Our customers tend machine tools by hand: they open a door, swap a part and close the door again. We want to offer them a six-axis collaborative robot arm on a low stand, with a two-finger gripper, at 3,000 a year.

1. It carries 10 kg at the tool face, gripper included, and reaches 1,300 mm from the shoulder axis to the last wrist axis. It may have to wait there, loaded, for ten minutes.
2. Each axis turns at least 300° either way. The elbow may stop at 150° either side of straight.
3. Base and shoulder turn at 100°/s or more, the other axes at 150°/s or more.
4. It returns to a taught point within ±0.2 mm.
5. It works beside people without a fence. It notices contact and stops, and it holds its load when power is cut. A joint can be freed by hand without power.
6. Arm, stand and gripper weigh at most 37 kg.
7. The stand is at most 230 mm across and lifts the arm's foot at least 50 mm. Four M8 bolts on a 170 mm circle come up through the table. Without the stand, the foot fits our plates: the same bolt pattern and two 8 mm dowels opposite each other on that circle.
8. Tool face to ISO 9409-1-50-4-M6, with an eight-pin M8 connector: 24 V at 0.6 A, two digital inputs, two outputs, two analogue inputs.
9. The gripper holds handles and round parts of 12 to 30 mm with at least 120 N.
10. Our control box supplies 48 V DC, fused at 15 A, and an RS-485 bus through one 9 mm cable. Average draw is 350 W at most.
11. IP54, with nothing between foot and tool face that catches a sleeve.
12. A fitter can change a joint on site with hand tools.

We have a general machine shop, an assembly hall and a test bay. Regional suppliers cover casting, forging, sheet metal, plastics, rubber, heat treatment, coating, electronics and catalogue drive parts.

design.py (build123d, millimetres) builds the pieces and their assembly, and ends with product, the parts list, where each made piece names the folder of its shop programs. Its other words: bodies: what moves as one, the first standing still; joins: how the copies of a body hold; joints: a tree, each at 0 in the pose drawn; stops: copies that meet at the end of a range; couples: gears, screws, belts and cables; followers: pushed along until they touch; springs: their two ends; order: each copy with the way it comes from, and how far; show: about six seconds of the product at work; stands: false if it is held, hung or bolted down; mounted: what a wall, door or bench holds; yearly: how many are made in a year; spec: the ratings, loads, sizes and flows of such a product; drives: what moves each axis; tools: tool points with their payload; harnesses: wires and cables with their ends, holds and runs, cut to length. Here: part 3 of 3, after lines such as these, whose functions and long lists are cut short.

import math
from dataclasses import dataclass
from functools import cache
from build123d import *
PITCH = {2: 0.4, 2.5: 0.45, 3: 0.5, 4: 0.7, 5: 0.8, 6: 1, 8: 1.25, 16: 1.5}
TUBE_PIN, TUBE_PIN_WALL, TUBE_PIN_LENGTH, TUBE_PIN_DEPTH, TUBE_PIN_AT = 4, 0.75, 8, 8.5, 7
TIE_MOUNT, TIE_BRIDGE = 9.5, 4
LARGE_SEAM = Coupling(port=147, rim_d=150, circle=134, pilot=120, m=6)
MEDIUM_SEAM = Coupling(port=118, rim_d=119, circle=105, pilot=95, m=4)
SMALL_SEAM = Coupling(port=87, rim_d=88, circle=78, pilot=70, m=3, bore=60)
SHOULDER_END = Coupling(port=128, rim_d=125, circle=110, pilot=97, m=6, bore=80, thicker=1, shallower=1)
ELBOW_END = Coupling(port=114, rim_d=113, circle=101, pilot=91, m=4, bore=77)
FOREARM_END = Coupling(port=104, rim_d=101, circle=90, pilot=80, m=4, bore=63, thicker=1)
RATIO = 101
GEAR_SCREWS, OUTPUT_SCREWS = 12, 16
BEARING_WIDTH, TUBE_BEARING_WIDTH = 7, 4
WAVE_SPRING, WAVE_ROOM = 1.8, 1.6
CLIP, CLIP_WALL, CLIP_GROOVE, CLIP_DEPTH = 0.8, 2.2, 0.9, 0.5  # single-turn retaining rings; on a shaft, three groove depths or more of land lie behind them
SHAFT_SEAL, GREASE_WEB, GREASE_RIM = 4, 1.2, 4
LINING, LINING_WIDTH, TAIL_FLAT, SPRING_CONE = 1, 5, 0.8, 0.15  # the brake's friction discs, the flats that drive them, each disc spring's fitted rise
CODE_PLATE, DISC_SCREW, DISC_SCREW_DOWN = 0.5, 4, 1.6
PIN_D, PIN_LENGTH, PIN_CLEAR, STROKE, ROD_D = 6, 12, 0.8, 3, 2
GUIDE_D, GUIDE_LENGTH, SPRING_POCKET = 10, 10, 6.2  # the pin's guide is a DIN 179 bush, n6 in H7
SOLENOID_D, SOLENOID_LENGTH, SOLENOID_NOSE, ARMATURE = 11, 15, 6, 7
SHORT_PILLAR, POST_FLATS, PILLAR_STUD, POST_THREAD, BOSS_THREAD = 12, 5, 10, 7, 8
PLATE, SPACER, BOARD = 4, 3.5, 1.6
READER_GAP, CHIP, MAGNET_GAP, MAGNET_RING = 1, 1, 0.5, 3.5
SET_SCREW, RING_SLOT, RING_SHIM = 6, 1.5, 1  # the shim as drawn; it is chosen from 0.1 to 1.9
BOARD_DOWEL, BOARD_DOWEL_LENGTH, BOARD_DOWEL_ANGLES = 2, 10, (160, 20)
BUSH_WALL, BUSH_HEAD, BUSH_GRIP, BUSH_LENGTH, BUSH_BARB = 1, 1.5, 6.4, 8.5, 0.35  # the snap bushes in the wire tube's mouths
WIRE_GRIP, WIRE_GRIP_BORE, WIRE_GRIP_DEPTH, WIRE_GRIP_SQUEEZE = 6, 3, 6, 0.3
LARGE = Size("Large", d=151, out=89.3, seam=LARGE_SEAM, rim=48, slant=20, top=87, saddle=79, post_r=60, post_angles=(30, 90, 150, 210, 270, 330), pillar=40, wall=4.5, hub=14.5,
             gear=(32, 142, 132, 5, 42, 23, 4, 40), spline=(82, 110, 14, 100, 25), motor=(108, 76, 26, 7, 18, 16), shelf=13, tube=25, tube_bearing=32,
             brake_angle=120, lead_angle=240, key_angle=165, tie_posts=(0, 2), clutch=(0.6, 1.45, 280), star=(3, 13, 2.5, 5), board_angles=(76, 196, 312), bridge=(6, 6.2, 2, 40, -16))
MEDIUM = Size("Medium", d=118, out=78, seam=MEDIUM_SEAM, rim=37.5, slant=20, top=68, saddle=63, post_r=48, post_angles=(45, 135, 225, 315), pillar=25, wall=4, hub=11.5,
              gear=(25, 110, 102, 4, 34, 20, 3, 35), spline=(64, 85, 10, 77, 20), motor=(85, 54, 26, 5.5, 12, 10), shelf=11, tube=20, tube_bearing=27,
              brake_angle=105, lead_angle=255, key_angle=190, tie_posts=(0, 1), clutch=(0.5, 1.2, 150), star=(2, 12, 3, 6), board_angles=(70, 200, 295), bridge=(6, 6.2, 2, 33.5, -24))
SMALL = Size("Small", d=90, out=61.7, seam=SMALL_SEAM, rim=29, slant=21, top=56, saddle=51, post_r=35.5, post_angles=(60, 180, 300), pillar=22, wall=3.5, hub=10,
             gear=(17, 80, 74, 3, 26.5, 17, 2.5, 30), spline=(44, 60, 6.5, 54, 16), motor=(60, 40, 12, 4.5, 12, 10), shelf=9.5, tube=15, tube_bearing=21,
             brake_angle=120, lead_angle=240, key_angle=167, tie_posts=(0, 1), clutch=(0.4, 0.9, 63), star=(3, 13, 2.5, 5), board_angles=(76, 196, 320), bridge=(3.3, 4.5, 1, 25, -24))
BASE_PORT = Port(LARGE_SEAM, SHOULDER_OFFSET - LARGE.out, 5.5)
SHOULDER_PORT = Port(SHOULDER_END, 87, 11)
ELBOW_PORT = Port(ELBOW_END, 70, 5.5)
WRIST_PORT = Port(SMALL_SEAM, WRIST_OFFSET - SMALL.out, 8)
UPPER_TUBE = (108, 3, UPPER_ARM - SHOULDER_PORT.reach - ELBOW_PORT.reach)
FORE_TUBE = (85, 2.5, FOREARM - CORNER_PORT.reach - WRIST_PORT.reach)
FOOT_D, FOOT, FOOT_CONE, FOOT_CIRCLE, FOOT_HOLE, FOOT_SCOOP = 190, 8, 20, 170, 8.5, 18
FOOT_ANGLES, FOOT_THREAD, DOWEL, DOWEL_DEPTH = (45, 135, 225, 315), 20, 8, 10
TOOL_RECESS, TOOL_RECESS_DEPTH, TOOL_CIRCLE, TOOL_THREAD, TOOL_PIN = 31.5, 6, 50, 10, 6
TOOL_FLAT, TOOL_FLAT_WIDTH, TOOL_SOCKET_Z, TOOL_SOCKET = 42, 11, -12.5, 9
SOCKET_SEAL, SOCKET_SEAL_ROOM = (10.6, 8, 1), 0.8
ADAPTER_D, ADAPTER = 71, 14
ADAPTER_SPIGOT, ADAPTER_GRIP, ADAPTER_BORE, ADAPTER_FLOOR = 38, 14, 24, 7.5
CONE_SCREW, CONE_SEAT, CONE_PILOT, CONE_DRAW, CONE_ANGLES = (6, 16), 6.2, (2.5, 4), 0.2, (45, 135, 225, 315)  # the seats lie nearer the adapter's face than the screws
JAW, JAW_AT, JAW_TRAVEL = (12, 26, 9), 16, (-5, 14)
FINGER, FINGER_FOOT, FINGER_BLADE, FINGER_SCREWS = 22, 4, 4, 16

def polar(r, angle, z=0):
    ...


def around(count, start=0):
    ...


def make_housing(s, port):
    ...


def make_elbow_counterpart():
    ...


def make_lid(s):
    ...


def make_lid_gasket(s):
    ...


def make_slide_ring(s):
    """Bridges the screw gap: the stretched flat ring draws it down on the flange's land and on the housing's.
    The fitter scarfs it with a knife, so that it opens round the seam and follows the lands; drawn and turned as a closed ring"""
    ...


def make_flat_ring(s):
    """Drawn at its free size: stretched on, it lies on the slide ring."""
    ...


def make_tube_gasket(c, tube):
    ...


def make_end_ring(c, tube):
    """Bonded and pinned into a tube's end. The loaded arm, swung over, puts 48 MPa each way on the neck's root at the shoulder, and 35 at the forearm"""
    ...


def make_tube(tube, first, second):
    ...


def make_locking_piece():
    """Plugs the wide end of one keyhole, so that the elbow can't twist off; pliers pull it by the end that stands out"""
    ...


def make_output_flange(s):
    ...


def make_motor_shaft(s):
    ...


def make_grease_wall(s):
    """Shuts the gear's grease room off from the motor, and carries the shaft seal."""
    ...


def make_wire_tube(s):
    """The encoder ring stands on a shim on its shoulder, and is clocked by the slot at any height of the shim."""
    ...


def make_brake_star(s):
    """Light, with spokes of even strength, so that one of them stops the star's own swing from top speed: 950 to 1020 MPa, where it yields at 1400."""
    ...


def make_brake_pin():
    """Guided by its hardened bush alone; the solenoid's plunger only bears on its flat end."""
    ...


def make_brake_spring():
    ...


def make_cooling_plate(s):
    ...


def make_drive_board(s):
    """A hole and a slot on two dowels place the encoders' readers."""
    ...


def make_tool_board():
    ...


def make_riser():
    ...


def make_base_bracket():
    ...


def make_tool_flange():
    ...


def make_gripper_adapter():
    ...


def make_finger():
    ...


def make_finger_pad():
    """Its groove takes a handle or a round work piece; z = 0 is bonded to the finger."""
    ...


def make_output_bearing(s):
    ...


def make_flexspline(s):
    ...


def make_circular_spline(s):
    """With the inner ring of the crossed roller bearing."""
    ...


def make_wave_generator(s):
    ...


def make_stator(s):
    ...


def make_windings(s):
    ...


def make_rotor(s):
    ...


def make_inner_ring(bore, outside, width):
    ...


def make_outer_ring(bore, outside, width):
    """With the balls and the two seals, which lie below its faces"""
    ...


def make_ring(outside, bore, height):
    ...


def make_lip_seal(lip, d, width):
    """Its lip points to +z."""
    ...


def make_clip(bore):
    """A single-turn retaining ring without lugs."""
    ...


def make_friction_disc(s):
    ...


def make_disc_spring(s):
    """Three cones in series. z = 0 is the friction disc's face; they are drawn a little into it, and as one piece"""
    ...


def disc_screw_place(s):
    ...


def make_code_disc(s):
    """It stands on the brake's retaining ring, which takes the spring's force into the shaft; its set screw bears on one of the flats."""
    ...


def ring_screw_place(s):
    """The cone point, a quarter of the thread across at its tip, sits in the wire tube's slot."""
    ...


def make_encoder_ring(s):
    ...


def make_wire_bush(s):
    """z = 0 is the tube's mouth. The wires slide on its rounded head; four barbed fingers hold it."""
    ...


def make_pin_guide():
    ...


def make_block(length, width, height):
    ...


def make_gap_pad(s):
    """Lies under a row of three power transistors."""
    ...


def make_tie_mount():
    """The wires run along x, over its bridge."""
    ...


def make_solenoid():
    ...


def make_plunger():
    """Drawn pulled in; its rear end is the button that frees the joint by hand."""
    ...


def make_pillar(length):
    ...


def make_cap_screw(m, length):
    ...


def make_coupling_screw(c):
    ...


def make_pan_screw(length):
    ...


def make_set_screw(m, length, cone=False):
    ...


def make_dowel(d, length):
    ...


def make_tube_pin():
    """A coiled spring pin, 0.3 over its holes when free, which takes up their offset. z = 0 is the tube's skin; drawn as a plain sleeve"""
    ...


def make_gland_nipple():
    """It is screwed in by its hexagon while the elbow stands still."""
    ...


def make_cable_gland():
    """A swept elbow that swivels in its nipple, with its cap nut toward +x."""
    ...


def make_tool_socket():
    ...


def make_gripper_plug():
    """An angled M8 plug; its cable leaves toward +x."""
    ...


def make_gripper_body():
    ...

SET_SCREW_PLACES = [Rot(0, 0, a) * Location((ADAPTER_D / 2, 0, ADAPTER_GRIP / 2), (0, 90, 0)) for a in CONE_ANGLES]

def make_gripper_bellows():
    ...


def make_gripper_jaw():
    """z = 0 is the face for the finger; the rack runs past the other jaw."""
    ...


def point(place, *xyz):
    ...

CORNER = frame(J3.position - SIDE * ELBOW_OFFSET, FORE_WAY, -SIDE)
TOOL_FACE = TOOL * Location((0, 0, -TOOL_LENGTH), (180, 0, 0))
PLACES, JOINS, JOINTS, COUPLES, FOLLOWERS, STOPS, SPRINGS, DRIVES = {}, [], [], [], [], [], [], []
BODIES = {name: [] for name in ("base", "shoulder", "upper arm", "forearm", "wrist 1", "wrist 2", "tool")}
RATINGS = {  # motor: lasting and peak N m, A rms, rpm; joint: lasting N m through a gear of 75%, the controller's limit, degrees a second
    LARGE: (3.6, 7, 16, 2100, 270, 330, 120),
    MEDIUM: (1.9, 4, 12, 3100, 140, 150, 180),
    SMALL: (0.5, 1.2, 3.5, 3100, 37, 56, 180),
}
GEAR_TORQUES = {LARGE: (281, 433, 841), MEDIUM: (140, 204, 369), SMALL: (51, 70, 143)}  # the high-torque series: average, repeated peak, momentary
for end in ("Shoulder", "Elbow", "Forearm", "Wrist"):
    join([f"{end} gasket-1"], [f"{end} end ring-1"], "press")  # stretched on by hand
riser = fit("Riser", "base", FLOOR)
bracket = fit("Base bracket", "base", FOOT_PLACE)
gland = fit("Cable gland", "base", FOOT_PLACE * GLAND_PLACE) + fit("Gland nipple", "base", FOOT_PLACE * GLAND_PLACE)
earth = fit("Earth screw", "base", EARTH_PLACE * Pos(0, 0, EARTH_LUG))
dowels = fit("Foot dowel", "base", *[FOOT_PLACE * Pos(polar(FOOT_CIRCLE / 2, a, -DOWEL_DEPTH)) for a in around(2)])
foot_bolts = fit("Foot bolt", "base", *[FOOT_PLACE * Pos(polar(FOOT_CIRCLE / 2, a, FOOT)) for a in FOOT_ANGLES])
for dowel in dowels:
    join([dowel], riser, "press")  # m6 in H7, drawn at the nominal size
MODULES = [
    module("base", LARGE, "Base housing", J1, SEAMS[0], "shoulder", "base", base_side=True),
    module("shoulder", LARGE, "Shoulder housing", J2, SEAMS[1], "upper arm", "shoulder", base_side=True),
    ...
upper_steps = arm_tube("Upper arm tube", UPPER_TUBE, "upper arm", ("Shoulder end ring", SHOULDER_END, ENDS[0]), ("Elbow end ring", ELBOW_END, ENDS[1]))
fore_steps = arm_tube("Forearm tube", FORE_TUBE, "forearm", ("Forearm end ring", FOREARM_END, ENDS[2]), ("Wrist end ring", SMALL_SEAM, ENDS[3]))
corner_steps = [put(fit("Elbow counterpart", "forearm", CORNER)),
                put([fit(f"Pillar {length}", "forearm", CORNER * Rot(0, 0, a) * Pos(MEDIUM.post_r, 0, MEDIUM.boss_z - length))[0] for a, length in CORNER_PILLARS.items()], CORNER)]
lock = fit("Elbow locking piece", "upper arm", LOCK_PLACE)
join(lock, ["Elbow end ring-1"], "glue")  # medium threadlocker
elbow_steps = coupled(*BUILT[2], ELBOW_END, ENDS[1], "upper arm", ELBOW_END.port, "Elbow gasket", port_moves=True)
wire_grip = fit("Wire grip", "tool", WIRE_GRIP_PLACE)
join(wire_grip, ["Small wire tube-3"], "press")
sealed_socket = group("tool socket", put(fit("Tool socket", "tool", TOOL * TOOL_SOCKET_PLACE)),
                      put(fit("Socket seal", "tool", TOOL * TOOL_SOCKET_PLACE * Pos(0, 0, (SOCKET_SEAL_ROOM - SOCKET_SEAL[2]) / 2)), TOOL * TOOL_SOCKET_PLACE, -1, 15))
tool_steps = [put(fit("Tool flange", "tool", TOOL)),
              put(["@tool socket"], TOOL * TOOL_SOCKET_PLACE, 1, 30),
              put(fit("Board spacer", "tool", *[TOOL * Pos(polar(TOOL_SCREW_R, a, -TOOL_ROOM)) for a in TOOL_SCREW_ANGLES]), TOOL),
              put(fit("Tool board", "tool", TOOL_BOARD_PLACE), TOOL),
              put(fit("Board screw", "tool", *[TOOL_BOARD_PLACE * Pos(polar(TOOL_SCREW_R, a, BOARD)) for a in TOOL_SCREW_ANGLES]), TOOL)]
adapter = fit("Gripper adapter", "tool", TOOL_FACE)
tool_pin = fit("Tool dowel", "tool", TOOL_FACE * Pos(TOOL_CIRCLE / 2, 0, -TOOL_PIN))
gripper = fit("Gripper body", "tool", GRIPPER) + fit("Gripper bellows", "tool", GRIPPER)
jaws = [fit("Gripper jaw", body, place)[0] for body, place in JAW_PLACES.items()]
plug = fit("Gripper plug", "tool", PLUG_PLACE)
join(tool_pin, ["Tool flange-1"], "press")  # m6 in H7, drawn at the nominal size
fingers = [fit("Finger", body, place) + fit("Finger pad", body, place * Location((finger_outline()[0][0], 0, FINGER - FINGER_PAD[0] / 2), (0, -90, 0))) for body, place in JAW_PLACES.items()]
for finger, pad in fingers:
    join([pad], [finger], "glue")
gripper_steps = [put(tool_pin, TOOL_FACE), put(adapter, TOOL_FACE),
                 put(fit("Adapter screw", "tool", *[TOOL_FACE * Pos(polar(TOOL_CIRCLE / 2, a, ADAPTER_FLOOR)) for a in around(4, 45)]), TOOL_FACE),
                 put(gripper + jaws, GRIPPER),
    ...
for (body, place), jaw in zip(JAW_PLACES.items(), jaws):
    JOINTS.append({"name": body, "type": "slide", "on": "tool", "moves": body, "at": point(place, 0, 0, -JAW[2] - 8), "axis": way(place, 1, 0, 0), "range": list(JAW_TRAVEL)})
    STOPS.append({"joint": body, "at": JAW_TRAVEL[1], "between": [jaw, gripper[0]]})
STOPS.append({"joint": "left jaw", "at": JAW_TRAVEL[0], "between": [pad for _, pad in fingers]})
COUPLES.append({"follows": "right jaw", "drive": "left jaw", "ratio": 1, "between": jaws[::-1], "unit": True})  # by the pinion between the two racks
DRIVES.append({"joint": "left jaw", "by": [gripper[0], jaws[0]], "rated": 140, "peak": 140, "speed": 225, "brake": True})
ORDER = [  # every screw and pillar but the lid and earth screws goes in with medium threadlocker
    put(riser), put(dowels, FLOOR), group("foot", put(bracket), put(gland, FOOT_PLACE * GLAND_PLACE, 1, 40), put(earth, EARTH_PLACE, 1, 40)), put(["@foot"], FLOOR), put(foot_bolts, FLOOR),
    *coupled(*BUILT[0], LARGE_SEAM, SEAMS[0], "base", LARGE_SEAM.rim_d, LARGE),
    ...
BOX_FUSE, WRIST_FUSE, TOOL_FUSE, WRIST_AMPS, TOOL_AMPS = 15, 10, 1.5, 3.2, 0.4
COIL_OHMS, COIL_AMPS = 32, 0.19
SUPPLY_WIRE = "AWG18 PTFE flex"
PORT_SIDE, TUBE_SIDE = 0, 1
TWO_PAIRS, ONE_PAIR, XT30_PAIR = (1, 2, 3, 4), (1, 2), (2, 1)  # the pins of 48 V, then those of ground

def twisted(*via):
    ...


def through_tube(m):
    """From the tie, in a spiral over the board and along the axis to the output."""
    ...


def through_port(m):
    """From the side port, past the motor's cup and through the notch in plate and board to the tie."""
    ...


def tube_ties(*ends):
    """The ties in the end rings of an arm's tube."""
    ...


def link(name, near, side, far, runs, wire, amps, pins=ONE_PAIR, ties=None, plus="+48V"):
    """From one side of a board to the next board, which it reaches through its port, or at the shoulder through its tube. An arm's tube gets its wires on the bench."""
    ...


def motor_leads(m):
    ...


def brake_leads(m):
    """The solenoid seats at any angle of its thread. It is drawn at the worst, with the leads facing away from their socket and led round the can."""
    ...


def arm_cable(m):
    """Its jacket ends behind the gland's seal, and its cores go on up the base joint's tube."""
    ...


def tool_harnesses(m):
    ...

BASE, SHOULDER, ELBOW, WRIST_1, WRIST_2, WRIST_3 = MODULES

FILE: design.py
HARNESSES = [
    *[leads(m) for m in MODULES for leads in (motor_leads, brake_leads)],
    arm_cable(BASE),
    link("Shoulder link", BASE, PORT_SIDE, SHOULDER, [["a", 340, *(through_tube(SHOULDER) + through_port(BASE))[::-1], "b"]], SUPPLY_WIRE, BOX_FUSE, TWO_PAIRS),
    link("Upper arm link", SHOULDER, PORT_SIDE, ELBOW,
         [twisted("a", 105, *through_port(SHOULDER)[::-1], "ring 1"), {"via": ["ring 1", 436.5, "ring 2"], "cover": "braid"}, twisted("ring 2", 95, *through_port(ELBOW), "b")],
         "AWG16 PTFE flex", BOX_FUSE, XT30_PAIR, ties=tube_ties(0, 1)),
    link("Forearm link", ELBOW, TUBE_SIDE, WRIST_1,
         [["a", 337, *through_tube(ELBOW), point(CORNER, 12, 0, 5), "ring 3"], {"via": ["ring 3", 435.5, "ring 4"], "cover": "braid"}, twisted("ring 4", 85, *through_port(WRIST_1), "b")],
         SUPPLY_WIRE, 3 * WRIST_AMPS + TOOL_AMPS, ties=tube_ties(2, 3), plus="+48V_WRIST>+48V"),
    link("Wrist 2 link", WRIST_1, TUBE_SIDE, WRIST_2, [["a", 230, *through_tube(WRIST_1), *through_port(WRIST_2), "b"]], SUPPLY_WIRE, 2 * WRIST_AMPS + TOOL_AMPS),
    link("Wrist 3 link", WRIST_2, TUBE_SIDE, WRIST_3, [["a", 230, *through_tube(WRIST_2), *through_port(WRIST_3), "b"]], SUPPLY_WIRE, WRIST_AMPS + TOOL_AMPS),
    *tool_harnesses(WRIST_3),
]


# ---- What each piece is
def made(name, material, finish, **more):
    return {name: {"folder": name.lower().replace(" ", "_"), "material": material, "finish": finish, **more}}


def bought(name, sold_as, material, finish, grams, *threads, **more):
    return {name: {"bought": sold_as, "material": material, "finish": finish, "grams": grams, **({"threads": list(threads)} if threads else {}), **more}}

def thread(male, m, start, rise, pitch=None):
    return {"male": male, "d": m, "pitch": pitch or PITCH[m], "from": list(start), "to": [start[0], start[1], start[2] + rise]}


def cross_thread(m, place, start, end):
    return {"male": False, "d": m, "pitch": PITCH[m], "from": point(place, 0, 0, start), "to": point(place, 0, 0, end)}


def pillar_piece(length):
    return bought(f"Pillar {length}", f"hexagon standoff M3 x {length}, male {PILLAR_STUD} and female", "steel", "zinc steel", round(0.16 * length, 1),
                  thread(True, 3, (0, 0, 0), -PILLAR_STUD), thread(False, 3, (0, 0, length), -POST_THREAD))


def cone_screw_piece(name, m, length):
    return bought(name, f"set screw with cone point M{m} x {length}, ISO 4027", "steel", "blackened steel", round(0.0042 * m * m * length, 1), thread(True, m, (0, 0, 0), 3 * m / 8 - length))


def pan_screw_piece(name, length):
    return bought(name, f"pan head screw M3 x {length}, Torx T10, ISO 14583, A2", "stainless steel", "stainless steel", round(0.4 + 0.045 * length, 1), thread(True, 3, (0, 0, 0), -length))


def clip_piece(name, d, seat):
    return bought(name, f"circlip without lugs (single-turn retaining ring) for a {d} {seat}, {CLIP} thick", "spring steel", "blackened steel", round(0.043 * d, 1), flexible=True)


ALLOY, CASTING, RUBBER = "aluminium 6061-T6", "aluminium A356", "rubber NBR"
BRIGHT, GREY, BLUE, BLACK = "aluminium", "#7d7f7e paint", "#a5d3e2 plastic", "black rubber"
GRAMS = {  # bearing ring, flexspline, circular spline, wave generator, stator, windings, rotor, shaft bearing, tube bearing, seal
    LARGE: (1000, 250, 1090, 400, 600, 310, 425, 28, 7, 30),
    MEDIUM: (520, 115, 500, 150, 425, 220, 255, 25, 6, 14),
    SMALL: (250, 52, 195, 45, 95, 70, 48, 21, 4, 6),
}
SOLENOID_UNIT = f"tubular push solenoid 11 x 15, {COIL_OHMS} ohm, 12 V at 30% duty: 1.2 N at a stroke of 3; continuous 1.5 W at 7 V: 0.4 N, holds 2.5 N"
GLAND_UNIT = "swivel elbow cable gland M16 x 1.5, cable 5 to 10 mm, nylon, IP68"
GRIPPER_UNIT = "electric parallel gripper, brushless motor with brake, rack and pinion, 24 V 0.6 A, 140 N, stroke 38"


def joint_pieces(s):
    n, (race, hat, spline, cam, stack, coils, rotor, big, small, seal), (torque, peak, amps, rpm, *_) = s.name, GRAMS[s], RATINGS[s]
    (average, repeated, momentary), (strip, free, force) = GEAR_TORQUES[s], s.clutch
    gear = (f"strain wave reducer, high-torque hat type with crossed roller bearing, size {s.frame}, {RATIO} to 1 at the circular spline, "
            f"average {average} N m, peak {repeated} N m, momentary {momentary} N m")
    motor = f"frameless torque motor {s.stator_d} x {s.stack}, bore {s.rotor_seat}, 48 V, {torque} N m at {amps} A, peak {peak} N m, {rpm} rpm"
    ball = lambda bore, outside, width: f"sealed thin section ball bearing {bore} x {outside} x {width}"
    shaft_ball, tube_ball = ball(s.journal, s.bearing, BEARING_WIDTH), ball(s.tube, s.tube_bearing, TUBE_BEARING_WIDTH)
    return {
        **made(f"{n} output flange", ALLOY, BRIGHT),
        **made(f"{n} motor shaft", "alloy steel 42CrMo4", "blackened steel"),
        **made(f"{n} grease wall", ALLOY, BRIGHT),
        **made(f"{n} wire tube", "stainless steel 303", "stainless steel"),
        **made(f"{n} brake star", "stainless steel 420", "stainless steel"),
        **made(f"{n} cooling plate", "aluminium 5052-H32", BRIGHT),
        **made(f"{n} drive board", "FR4", "green"),
        **made(f"{n} lid", "PP", BLUE),
        **made(f"{n} lid gasket", "foam", "#7d7f7e rubber"),  # closed-cell EPDM
        **made(f"{n} slide ring", "PTFE", "#d5d5d0 plastic", flexible=True),
        **made(f"{n} flat ring", RUBBER, BLACK),
        **bought(f"{n} crossed roller bearing", gear, "bearing steel", "ground steel", race),
        **bought(f"{n} flexspline", gear, "alloy steel", "bright steel", hat),
        **bought(f"{n} circular spline", gear, "alloy steel", "grey steel", spline, *[thread(False, s.m, polar(s.spline_circle / 2, a, s.spline_z), 2.6 * s.m) for a in around(OUTPUT_SCREWS, 180 / OUTPUT_SCREWS)]),
        **bought(f"{n} wave generator", gear, "alloy steel", "bright steel", cam),
        **bought(f"{n} stator", motor, "laminated silicon steel", "steel", stack),
        **bought(f"{n} windings", motor, "copper, potted", "copper", coils),
        **bought(f"{n} rotor", motor, "steel ring with neodymium magnets", "nickel", rotor),
        **bought(f"{n} shaft bearing outer ring", shaft_ball, "bearing steel", "ground steel", round(0.65 * big, 1)),
        **bought(f"{n} shaft bearing inner ring", shaft_ball, "bearing steel", "ground steel", round(0.35 * big, 1)),
        **bought(f"{n} tube bearing outer ring", tube_ball, "bearing steel", "ground steel", round(0.65 * small, 1)),
        **bought(f"{n} tube bearing inner ring", tube_ball, "bearing steel", "ground steel", round(0.35 * small, 1)),
        **bought(f"{n} wave spring", f"wave spring washer for a {s.bearing} bearing, free height 3, 60 N", "spring steel", "blackened steel", 1.5, flexible=True),
        **bought(f"{n} lip seal", f"rotary shaft seal {s.seam.pilot} x {s.gear_d + 1} x {s.m}, NBR, made to size", RUBBER, BLACK, seal),
        **bought(f"{n} shaft seal", f"rotary shaft seal G {s.seal_land} x {s.bearing} x {SHAFT_SEAL}, NBR", RUBBER, BLACK, round(0.11 * s.seal_land, 1)),
        **clip_piece(f"{n} bore clip", s.bearing, "bore"), **clip_piece(f"{n} shaft clip", s.journal, "shaft"), **clip_piece(f"{n} brake clip", s.tail, "shaft"),
        **bought(f"{n} code disc", f"reflective optical encoder disc {s.disc_d} on a hub, bore {s.tail}, 1000 lines", "aluminium", "chrome", 6, cross_thread(2, disc_screw_place(s), 0, -DISC_SCREW)),
        **bought(f"{n} encoder ring", f"absolute magnetic encoder ring {s.ring_d} x {s.ring_seat}, two tracks, 18 bit", "stainless steel", "blackened steel", 12, cross_thread(2, ring_screw_place(s), 2, 0.5 - SET_SCREW)),
        **bought(f"{n} encoder shim", f"shim ring {s.ring_seat} x {s.tube + 2} x {RING_SHIM}, from a set of 0.1 to 1.9 in steps of 0.1", "stainless steel", "stainless steel", round(0.04 * s.tube, 1)),
        **bought(f"{n} wire bush", f"snap bushing with a rounded bore of {s.tube_bore - 2 * BUSH_WALL}, for a hole of {s.tube_bore} and a grip of {BUSH_GRIP}, nylon", "PA6", "black plastic",
                 round(0.035 * s.tube_bore, 1), flexible=True),
        **bought(f"{n} gap pad", f"thermal gap pad 3 W/mK, self-adhesive, die cut for the {n.lower()} drive", "rubber", "#c9a0b4 rubber", round(0.025 * s.fet**2, 1)),
        **bought(f"{n} friction disc", f"slip clutch friction disc {s.lining_d} x {s.tail} x {LINING}, bore with two flats, dry organic lining, friction 0.35 to 0.45", "steel with brake lining", "#4a3f35 plastic", round(0.1 * s.tail, 1)),
        **bought(f"{n} disc spring", f"slip clutch disc spring {s.lining_d - 1} x {s.tail + 0.3} x {strip}, three in series, free height {3 * free:.2f}, {force} N at {3 * (strip + SPRING_CONE):.2f}",
                 "spring steel", "blackened steel", round(0.36 * s.tail * strip, 1), flexible=True),
        f"{n} gear screw": {"bought": f"ISO4762 M{s.m}x{s.gear_screw}"},
        f"{n} output screw": {"bought": f"ISO4762 M{s.m}x{s.output_screw}"},
    }


PIECES = {
    **made("Riser", ALLOY, BRIGHT),
    **made("Base bracket", ALLOY, BRIGHT),
    **made("Base housing", CASTING, GREY),
    **made("Shoulder housing", CASTING, GREY),
    **made("Elbow housing", CASTING, GREY),
    **made("Elbow counterpart", CASTING, GREY),
    **made("Wrist housing", CASTING, GREY),
    **made("Upper arm tube", "aluminium 6063-T6", BRIGHT),
    **made("Forearm tube", "aluminium 6063-T6", BRIGHT),
    **{k: v for end in ("Shoulder", "Elbow", "Forearm", "Wrist") for k, v in {**made(f"{end} end ring", ALLOY, BRIGHT), **made(f"{end} gasket", RUBBER, BLACK)}.items()},
    **made("Elbow locking piece", ALLOY, BRIGHT),
    **made("Tool flange", ALLOY, BRIGHT),
    **made("Tool board", "FR4", "green"),
    **made("Gripper adapter", ALLOY, BRIGHT),
    **made("Finger", "aluminium 6063-T6", BRIGHT),
    **made("Finger pad", RUBBER, BLACK),
    **made("Brake pin", "stainless steel 420", "stainless steel"),
    **made("Brake spring", "stainless steel 304", "stainless steel"),
    **joint_pieces(LARGE), **joint_pieces(MEDIUM), **joint_pieces(SMALL),
    **bought("Brake solenoid", SOLENOID_UNIT, "steel", "zinc steel", 9, thread(True, SOLENOID_NOSE, (0, 0, 0), -PLATE)),
    **bought("Brake plunger", SOLENOID_UNIT, "steel", "steel", 1.6),
    **bought("Pin guide", f"press-fit drill bush DIN 179 A {PIN_D} x {GUIDE_D} x {GUIDE_LENGTH}, hardened to 62 HRC and ground", "hardened steel", "ground steel", 3.8),
    **bought("Motor encoder reader", "reflective optical encoder reader on a riser, 3.3 V, A, B and index", "plastic", "black plastic", 0.5),
    **bought("Output encoder reader", "off-axis magnetic absolute encoder chip, 3.3 V, SPI", "plastic", "black plastic", 0.1),
    **bought("Tie mount", f"self-adhesive cable tie mount {TIE_MOUNT} x {TIE_MOUNT}, nylon", "PA6", "white plastic", 0.2),
    **bought("Board spacer", f"spacer sleeve 5 x 2.7 x {SPACER}, aluminium", "aluminium", BRIGHT, 0.1),
    **bought("Wire grip", f"slit rubber cable bush {SMALL.tube_bore} x {WIRE_GRIP}, bore {WIRE_GRIP_BORE}", RUBBER, BLACK, 0.8),
    **{k: v for length in (SHORT_PILLAR, LARGE.pillar, MEDIUM.pillar, SMALL.pillar) for k, v in pillar_piece(length).items()},
    **{k: v for c, grams in ((LARGE_SEAM, 6.6), (MEDIUM_SEAM, 2.2), (SMALL_SEAM, 1))
       for k, v in bought(f"Coupling screw M{c.m}", f"hexagon screw M{c.m} x {c.screw} with captive washer, ISO 10644, 10.9", "steel", "zinc steel", grams, thread(True, c.m, (0, 0, 0), -c.screw)).items()},
    **{k: v for length in (10, 12, 14, 16) for k, v in pan_screw_piece(f"Alignment screw {length}", length).items()},
    **pan_screw_piece("Lid screw", 8),
    "Board screw": {"bought": "ISO4762 M2.5x8"},
    "Foot bolt": {"bought": "ISO4762 M8x25", "finish": "zinc steel"},
    "Foot dowel": {"bought": "ISO2338 8x16"},
    "Tool dowel": {"bought": f"ISO2338 {TOOL_PIN}x{ADAPTER + 2 * TOOL_PIN}"},
    "Board dowel": {"bought": f"ISO2338 {BOARD_DOWEL}x{BOARD_DOWEL_LENGTH}"},
    **bought("Tube pin", f"coiled spring pin ISO 8750 {TUBE_PIN} x {TUBE_PIN_LENGTH}, standard duty, for a drilled hole H12", "stainless spring steel 301", "stainless steel", 0.5),
    "Adapter screw": {"bought": "ISO4762 M6x16"},
    **cone_screw_piece("Gripper set screw", *CONE_SCREW),
    **cone_screw_piece("Encoder set screw", 2, SET_SCREW),
    "Disc set screw": {"bought": f"ISO4026 M2x{DISC_SCREW}"},
    "Earth screw": {"bought": "ISO4762 M3x6", "finish": "zinc steel"},
    "Finger screw": {"bought": "ISO4762 M4x10", "finish": "stainless steel"},
    **bought("Cable gland", GLAND_UNIT, "PA6", "#eceeea plastic", 14),
    **bought("Gland nipple", GLAND_UNIT, "PA6", "#eceeea plastic", 2, thread(True, 16, (0, 0, 0), -10)),
    **bought("Tool socket", "circular connector M8, 8 pins, panel, front mount, with leads, 30 V, 1.5 A", "brass", "nickel", 5, thread(True, 8, (0, 0, 0), -7, 1), thread(True, 8, (0, 0, TOOL_SOCKET), 1.5 - TOOL_SOCKET, 1)),
    **bought("Socket seal", "flat sealing ring {1} x {0} x {2}, NBR".format(*SOCKET_SEAL), RUBBER, BLACK, 0.05),
    **bought("Gripper plug", "circular connector M8, 8 pins, angled cable plug, 30 V, 1.5 A", "plastic", "#2f7fc1 plastic", 8, thread(False, 8, (0, 0, 2), TOOL_SOCKET - 2, 1)),
    **bought("Gripper body", GRIPPER_UNIT, "aluminium", "#c4c4c0 paint", 980, *[cross_thread(CONE_SCREW[0], place, 0, (ADAPTER_SPIGOT - ADAPTER_D) / 2) for place in SET_SCREW_PLACES]),
    **bought("Gripper bellows", GRIPPER_UNIT, RUBBER, BLACK, 15),
    **bought("Gripper jaw", GRIPPER_UNIT, "steel", "blackened steel", 60, *[thread(False, 4, (0, y * FINGER_SCREWS / 2, 0), -8) for y in (-1, 1)]),
}


def copies(name, piece):
    return [place * piece for place in PLACES[name]]


if __name__ == "__main__":
    assembly = Compound(children=[
        *copies("Riser", make_riser()),  # Riser
        *copies("Base bracket", make_base_bracket()),  # Base bracket
        *copies("Foot dowel", make_dowel(DOWEL, 16)),  # Foot dowel
        *copies("Foot bolt", make_cap_screw(8, 25)),  # Foot bolt
        *copies("Cable gland", make_cable_gland()),  # Cable gland
        *copies("Gland nipple", make_gland_nipple()),  # Gland nipple
        *copies("Base housing", make_housing(LARGE, BASE_PORT)),  # Base housing
        *copies("Shoulder housing", make_housing(LARGE, SHOULDER_PORT)),  # Shoulder housing
        *copies("Elbow housing", make_housing(MEDIUM, ELBOW_PORT)),  # Elbow housing
        *copies("Elbow counterpart", make_elbow_counterpart()),  # Elbow counterpart
        *copies("Wrist housing", make_housing(SMALL, WRIST_PORT)),  # Wrist housing
        *copies("Upper arm tube", make_tube(UPPER_TUBE, SHOULDER_END, ELBOW_END)),  # Upper arm tube
        *copies("Forearm tube", make_tube(FORE_TUBE, FOREARM_END, SMALL_SEAM)),  # Forearm tube
        *copies("Tube pin", make_tube_pin()),  # Tube pin
        *copies("Shoulder end ring", make_end_ring(SHOULDER_END, UPPER_TUBE)),  # Shoulder end ring
        *copies("Shoulder gasket", make_tube_gasket(SHOULDER_END, UPPER_TUBE)),  # Shoulder gasket
        *copies("Elbow end ring", make_end_ring(ELBOW_END, UPPER_TUBE)),  # Elbow end ring
        *copies("Elbow gasket", make_tube_gasket(ELBOW_END, UPPER_TUBE)),  # Elbow gasket
        *copies("Forearm end ring", make_end_ring(FOREARM_END, FORE_TUBE)),  # Forearm end ring
        *copies("Forearm gasket", make_tube_gasket(FOREARM_END, FORE_TUBE)),  # Forearm gasket
        *copies("Wrist end ring", make_end_ring(SMALL_SEAM, FORE_TUBE)),  # Wrist end ring
        *copies("Wrist gasket", make_tube_gasket(SMALL_SEAM, FORE_TUBE)),  # Wrist gasket
        *copies("Elbow locking piece", make_locking_piece()),  # Elbow locking piece
        *copies("Large lid", make_lid(LARGE)),  # Large lid
        *copies("Large lid gasket", make_lid_gasket(LARGE)),  # Large lid gasket
        *copies("Large slide ring", make_slide_ring(LARGE)),  # Large slide ring
        *copies("Large flat ring", make_flat_ring(LARGE)),  # Large flat ring
        *copies("Large output flange", make_output_flange(LARGE)),  # Large output flange
        *copies("Large lip seal", make_lip_seal(LARGE.seam.pilot, LARGE.gear_d + 1, LARGE.m)),  # Large lip seal
        *copies("Large flexspline", make_flexspline(LARGE)),  # Large flexspline
        *copies("Large circular spline", make_circular_spline(LARGE)),  # Large circular spline
        *copies("Large wave generator", make_wave_generator(LARGE)),  # Large wave generator
        *copies("Large stator", make_stator(LARGE)),  # Large stator
        *copies("Large windings", make_windings(LARGE)),  # Large windings
        *copies("Large rotor", make_rotor(LARGE)),  # Large rotor
        *copies("Large motor shaft", make_motor_shaft(LARGE)),  # Large motor shaft
        *copies("Large wire tube", make_wire_tube(LARGE)),  # Large wire tube
        *copies("Large brake star", make_brake_star(LARGE)),  # Large brake star
        *copies("Large friction disc", make_friction_disc(LARGE)),  # Large friction disc
        *copies("Large disc spring", make_disc_spring(LARGE)),  # Large disc spring
        *copies("Large brake clip", make_clip(LARGE.tail - 2 * CLIP_DEPTH)),  # Large brake clip
        *copies("Large shaft clip", make_clip(LARGE.journal - 2 * CLIP_DEPTH)),  # Large shaft clip
        *copies("Large bore clip", make_clip(LARGE.bearing + 2 * (CLIP_DEPTH - CLIP_WALL))),  # Large bore clip
        *copies("Large grease wall", make_grease_wall(LARGE)),  # Large grease wall
        *copies("Large shaft seal", make_lip_seal(LARGE.seal_land, LARGE.bearing, SHAFT_SEAL)),  # Large shaft seal
        *copies("Large code disc", make_code_disc(LARGE)),  # Large code disc
        *copies("Large cooling plate", make_cooling_plate(LARGE)),  # Large cooling plate
        *copies("Large gap pad", make_gap_pad(LARGE)),  # Large gap pad
        *copies("Large drive board", make_drive_board(LARGE)),  # Large drive board
        *copies("Large crossed roller bearing", make_output_bearing(LARGE)),  # Large crossed roller bearing
        *copies("Large shaft bearing outer ring", make_outer_ring(LARGE.journal, LARGE.bearing, BEARING_WIDTH)),  # Large shaft bearing outer ring
        *copies("Large tube bearing outer ring", make_outer_ring(LARGE.tube, LARGE.tube_bearing, TUBE_BEARING_WIDTH)),  # Large tube bearing outer ring
        *copies("Large shaft bearing inner ring", make_inner_ring(LARGE.journal, LARGE.bearing, BEARING_WIDTH)),  # Large shaft bearing inner ring
        *copies("Large tube bearing inner ring", make_inner_ring(LARGE.tube, LARGE.tube_bearing, TUBE_BEARING_WIDTH)),  # Large tube bearing inner ring
        *copies("Large wave spring", make_ring(LARGE.bearing - 0.5, LARGE.bearing - 5, WAVE_SPRING)),  # Large wave spring
        *copies("Large wire bush", make_wire_bush(LARGE)),  # Large wire bush
        *copies("Large encoder shim", make_ring(LARGE.tube + 2, LARGE.ring_seat, RING_SHIM)),  # Large encoder shim
        *copies("Large encoder ring", make_encoder_ring(LARGE)),  # Large encoder ring
        *copies("Large gear screw", make_cap_screw(LARGE.m, LARGE.gear_screw)),  # Large gear screw
        *copies("Large output screw", make_cap_screw(LARGE.m, LARGE.output_screw)),  # Large output screw
        *copies("Pillar 40", make_pillar(LARGE.pillar)),  # Pillar 40
        *copies("Medium lid", make_lid(MEDIUM)),  # Medium lid
        *copies("Medium lid gasket", make_lid_gasket(MEDIUM)),  # Medium lid gasket
        *copies("Medium slide ring", make_slide_ring(MEDIUM)),  # Medium slide ring
        *copies("Medium flat ring", make_flat_ring(MEDIUM)),  # Medium flat ring
        *copies("Medium output flange", make_output_flange(MEDIUM)),  # Medium output flange
        *copies("Medium lip seal", make_lip_seal(MEDIUM.seam.pilot, MEDIUM.gear_d + 1, MEDIUM.m)),  # Medium lip seal
        *copies("Medium flexspline", make_flexspline(MEDIUM)),  # Medium flexspline
        *copies("Medium circular spline", make_circular_spline(MEDIUM)),  # Medium circular spline
        *copies("Medium wave generator", make_wave_generator(MEDIUM)),  # Medium wave generator
        *copies("Medium stator", make_stator(MEDIUM)),  # Medium stator
        *copies("Medium windings", make_windings(MEDIUM)),  # Medium windings
        *copies("Medium rotor", make_rotor(MEDIUM)),  # Medium rotor
        *copies("Medium motor shaft", make_motor_shaft(MEDIUM)),  # Medium motor shaft
        *copies("Medium wire tube", make_wire_tube(MEDIUM)),  # Medium wire tube
        *copies("Medium brake star", make_brake_star(MEDIUM)),  # Medium brake star
        *copies("Medium friction disc", make_friction_disc(MEDIUM)),  # Medium friction disc
        *copies("Medium disc spring", make_disc_spring(MEDIUM)),  # Medium disc spring
        *copies("Medium brake clip", make_clip(MEDIUM.tail - 2 * CLIP_DEPTH)),  # Medium brake clip
        *copies("Medium shaft clip", make_clip(MEDIUM.journal - 2 * CLIP_DEPTH)),  # Medium shaft clip
        *copies("Medium bore clip", make_clip(MEDIUM.bearing + 2 * (CLIP_DEPTH - CLIP_WALL))),  # Medium bore clip
        *copies("Medium grease wall", make_grease_wall(MEDIUM)),  # Medium grease wall
        *copies("Medium shaft seal", make_lip_seal(MEDIUM.seal_land, MEDIUM.bearing, SHAFT_SEAL)),  # Medium shaft seal
        *copies("Medium code disc", make_code_disc(MEDIUM)),  # Medium code disc
        *copies("Medium cooling plate", make_cooling_plate(MEDIUM)),  # Medium cooling plate
        *copies("Medium gap pad", make_gap_pad(MEDIUM)),  # Medium gap pad
        *copies("Medium drive board", make_drive_board(MEDIUM)),  # Medium drive board
        *copies("Medium crossed roller bearing", make_output_bearing(MEDIUM)),  # Medium crossed roller bearing
        *copies("Medium shaft bearing outer ring", make_outer_ring(MEDIUM.journal, MEDIUM.bearing, BEARING_WIDTH)),  # Medium shaft bearing outer ring
        *copies("Medium tube bearing outer ring", make_outer_ring(MEDIUM.tube, MEDIUM.tube_bearing, TUBE_BEARING_WIDTH)),  # Medium tube bearing outer ring
        *copies("Medium shaft bearing inner ring", make_inner_ring(MEDIUM.journal, MEDIUM.bearing, BEARING_WIDTH)),  # Medium shaft bearing inner ring
        *copies("Medium tube bearing inner ring", make_inner_ring(MEDIUM.tube, MEDIUM.tube_bearing, TUBE_BEARING_WIDTH)),  # Medium tube bearing inner ring
        *copies("Medium wave spring", make_ring(MEDIUM.bearing - 0.5, MEDIUM.bearing - 5, WAVE_SPRING)),  # Medium wave spring
        *copies("Medium wire bush", make_wire_bush(MEDIUM)),  # Medium wire bush
        *copies("Medium encoder shim", make_ring(MEDIUM.tube + 2, MEDIUM.ring_seat, RING_SHIM)),  # Medium encoder shim
        *copies("Medium encoder ring", make_encoder_ring(MEDIUM)),  # Medium encoder ring
        *copies("Medium gear screw", make_cap_screw(MEDIUM.m, MEDIUM.gear_screw)),  # Medium gear screw
        *copies("Medium output screw", make_cap_screw(MEDIUM.m, MEDIUM.output_screw)),  # Medium output screw
        *copies("Pillar 25", make_pillar(MEDIUM.pillar)),  # Pillar 25
        *copies("Small lid", make_lid(SMALL)),  # Small lid
        *copies("Small lid gasket", make_lid_gasket(SMALL)),  # Small lid gasket
        *copies("Small slide ring", make_slide_ring(SMALL)),  # Small slide ring
        *copies("Small flat ring", make_flat_ring(SMALL)),  # Small flat ring
        *copies("Small output flange", make_output_flange(SMALL)),  # Small output flange
        *copies("Small lip seal", make_lip_seal(SMALL.seam.pilot, SMALL.gear_d + 1, SMALL.m)),  # Small lip seal
        *copies("Small flexspline", make_flexspline(SMALL)),  # Small flexspline
        *copies("Small circular spline", make_circular_spline(SMALL)),  # Small circular spline
        *copies("Small wave generator", make_wave_generator(SMALL)),  # Small wave generator
        *copies("Small stator", make_stator(SMALL)),  # Small stator
        *copies("Small windings", make_windings(SMALL)),  # Small windings
        *copies("Small rotor", make_rotor(SMALL)),  # Small rotor
        *copies("Small motor shaft", make_motor_shaft(SMALL)),  # Small motor shaft
        *copies("Small wire tube", make_wire_tube(SMALL)),  # Small wire tube
        *copies("Small brake star", make_brake_star(SMALL)),  # Small brake star
        *copies("Small friction disc", make_friction_disc(SMALL)),  # Small friction disc
        *copies("Small disc spring", make_disc_spring(SMALL)),  # Small disc spring
        *copies("Small brake clip", make_clip(SMALL.tail - 2 * CLIP_DEPTH)),  # Small brake clip
        *copies("Small shaft clip", make_clip(SMALL.journal - 2 * CLIP_DEPTH)),  # Small shaft clip
        *copies("Small bore clip", make_clip(SMALL.bearing + 2 * (CLIP_DEPTH - CLIP_WALL))),  # Small bore clip
        *copies("Small grease wall", make_grease_wall(SMALL)),  # Small grease wall
        *copies("Small shaft seal", make_lip_seal(SMALL.seal_land, SMALL.bearing, SHAFT_SEAL)),  # Small shaft seal
        *copies("Small code disc", make_code_disc(SMALL)),  # Small code disc
        *copies("Small cooling plate", make_cooling_plate(SMALL)),  # Small cooling plate
        *copies("Small gap pad", make_gap_pad(SMALL)),  # Small gap pad
        *copies("Small drive board", make_drive_board(SMALL)),  # Small drive board
        *copies("Small crossed roller bearing", make_output_bearing(SMALL)),  # Small crossed roller bearing
        *copies("Small shaft bearing outer ring", make_outer_ring(SMALL.journal, SMALL.bearing, BEARING_WIDTH)),  # Small shaft bearing outer ring
        *copies("Small tube bearing outer ring", make_outer_ring(SMALL.tube, SMALL.tube_bearing, TUBE_BEARING_WIDTH)),  # Small tube bearing outer ring
        *copies("Small shaft bearing inner ring", make_inner_ring(SMALL.journal, SMALL.bearing, BEARING_WIDTH)),  # Small shaft bearing inner ring
        *copies("Small tube bearing inner ring", make_inner_ring(SMALL.tube, SMALL.tube_bearing, TUBE_BEARING_WIDTH)),  # Small tube bearing inner ring
        *copies("Small wave spring", make_ring(SMALL.bearing - 0.5, SMALL.bearing - 5, WAVE_SPRING)),  # Small wave spring
        *copies("Small wire bush", make_wire_bush(SMALL)),  # Small wire bush
        *copies("Small encoder shim", make_ring(SMALL.tube + 2, SMALL.ring_seat, RING_SHIM)),  # Small encoder shim
        *copies("Small encoder ring", make_encoder_ring(SMALL)),  # Small encoder ring
        *copies("Small gear screw", make_cap_screw(SMALL.m, SMALL.gear_screw)),  # Small gear screw
        *copies("Small output screw", make_cap_screw(SMALL.m, SMALL.output_screw)),  # Small output screw
        *copies("Pillar 22", make_pillar(SMALL.pillar)),  # Pillar 22
        *copies("Pillar 12", make_pillar(SHORT_PILLAR)),  # Pillar 12
        *copies("Encoder set screw", make_set_screw(2, SET_SCREW, cone=True)),  # Encoder set screw
        *copies("Disc set screw", make_set_screw(2, DISC_SCREW)),  # Disc set screw
        *copies("Earth screw", make_cap_screw(3, 6)),  # Earth screw
        *copies("Brake solenoid", make_solenoid()),  # Brake solenoid
        *copies("Brake plunger", make_plunger()),  # Brake plunger
        *copies("Brake pin", make_brake_pin()),  # Brake pin
        *copies("Pin guide", make_pin_guide()),  # Pin guide
        *copies("Brake spring", make_brake_spring()),  # Brake spring
        *copies("Motor encoder reader", make_block(6, 6, SMALL.board_z - SMALL.shaft_end - READER_GAP)),  # Motor encoder reader
        *copies("Output encoder reader", make_block(4, 5, CHIP)),  # Output encoder reader
        *copies("Tie mount", make_tie_mount()),  # Tie mount
        *copies("Wire grip", make_ring(SMALL.tube_bore + WIRE_GRIP_SQUEEZE, WIRE_GRIP_BORE, WIRE_GRIP)),  # Wire grip
        *copies("Board spacer", make_ring(5, 2.7, SPACER)),  # Board spacer
        *copies("Board dowel", make_dowel(BOARD_DOWEL, BOARD_DOWEL_LENGTH)),  # Board dowel
        *copies("Board screw", make_cap_screw(2.5, 8)),  # Board screw
        *copies("Lid screw", make_pan_screw(8)),  # Lid screw
        *copies("Coupling screw M6", make_coupling_screw(LARGE_SEAM)),  # Coupling screw M6
        *copies("Coupling screw M4", make_coupling_screw(MEDIUM_SEAM)),  # Coupling screw M4
        *copies("Coupling screw M3", make_coupling_screw(SMALL_SEAM)),  # Coupling screw M3
        *copies("Alignment screw 10", make_pan_screw(10)),  # Alignment screw 10
        *copies("Alignment screw 12", make_pan_screw(12)),  # Alignment screw 12
        *copies("Alignment screw 14", make_pan_screw(14)),  # Alignment screw 14
        *copies("Alignment screw 16", make_pan_screw(16)),  # Alignment screw 16
        *copies("Tool flange", make_tool_flange()),  # Tool flange
        *copies("Tool board", make_tool_board()),  # Tool board
        *copies("Tool socket", make_tool_socket()),  # Tool socket
        *copies("Socket seal", make_ring(*SOCKET_SEAL)),  # Socket seal
        *copies("Tool dowel", make_dowel(TOOL_PIN, ADAPTER + 2 * TOOL_PIN)),  # Tool dowel
        *copies("Gripper adapter", make_gripper_adapter()),  # Gripper adapter
        *copies("Adapter screw", make_cap_screw(6, 16)),  # Adapter screw
        *copies("Gripper body", make_gripper_body()),  # Gripper body
        *copies("Gripper bellows", make_gripper_bellows()),  # Gripper bellows
        *copies("Gripper jaw", make_gripper_jaw()),  # Gripper jaw
        *copies("Gripper set screw", make_set_screw(*CONE_SCREW, cone=True)),  # Gripper set screw
        *copies("Finger", make_finger()),  # Finger
        *copies("Finger pad", make_finger_pad()),  # Finger pad
        *copies("Finger screw", make_cap_screw(4, 10)),  # Finger screw
        *copies("Gripper plug", make_gripper_plug()),  # Gripper plug
    ])

product = {
    "name": "Six-axis collaborative robot arm, 10 kg, 1300 mm",
    "yearly": 3000,
    "pieces": PIECES,
    "bodies": BODIES,
    "joins": JOINS,
    "joints": JOINTS,
    "stops": STOPS,
    "couples": COUPLES,
    "followers": FOLLOWERS,
    "springs": SPRINGS,
    "drives": DRIVES,
    "tools": [{"on": "Tool flange-1", "at": point(TOOL_FACE, 0, 0, 0), "payload_kg": 10}],
    "harnesses": HARNESSES,
    "order": ORDER,
    "stands": False,
    "mounted": ["Riser-1"],
    "show": [
        {"move": {"left jaw": JAW_TRAVEL[1]}, "seconds": 0.4},
        {"move": {"left jaw": 0}, "seconds": 0.4},
        {"move": {"base": 18, "shoulder": 14, "elbow": -24, "wrist 1": -10, "wrist 2": -55}, "seconds": 1.4},
        {"move": {"left jaw": JAW_TRAVEL[1]}, "seconds": 0.3},
        {"move": {"base": 110, "shoulder": 22, "elbow": 20, "wrist 1": 132, "wrist 2": -22, "wrist 3": 180}, "seconds": 2},
        {"move": {"base": 0, "shoulder": 0, "elbow": 0, "wrist 1": 0, "wrist 2": 0, "wrist 3": 0, "left jaw": 0}, "seconds": 2},
    ],
    "spec": {
        "grams": 29200 + 2900 + 1300,
        "volts": 48, "watts": 350, "ip": 54,  # the open foot is closed by the table that it is bolted to
        "mates": [["Base bracket-1", f"PCD {FOOT_CIRCLE}"], ["Tool flange-1", f"PCD {TOOL_CIRCLE}"]],
        "loads": [{"on": "Tool flange-1", "newtons": 100, "way": [0, 0, -1], "at": point(TOOL_FACE, 0, 0, 0)}],
    },
}
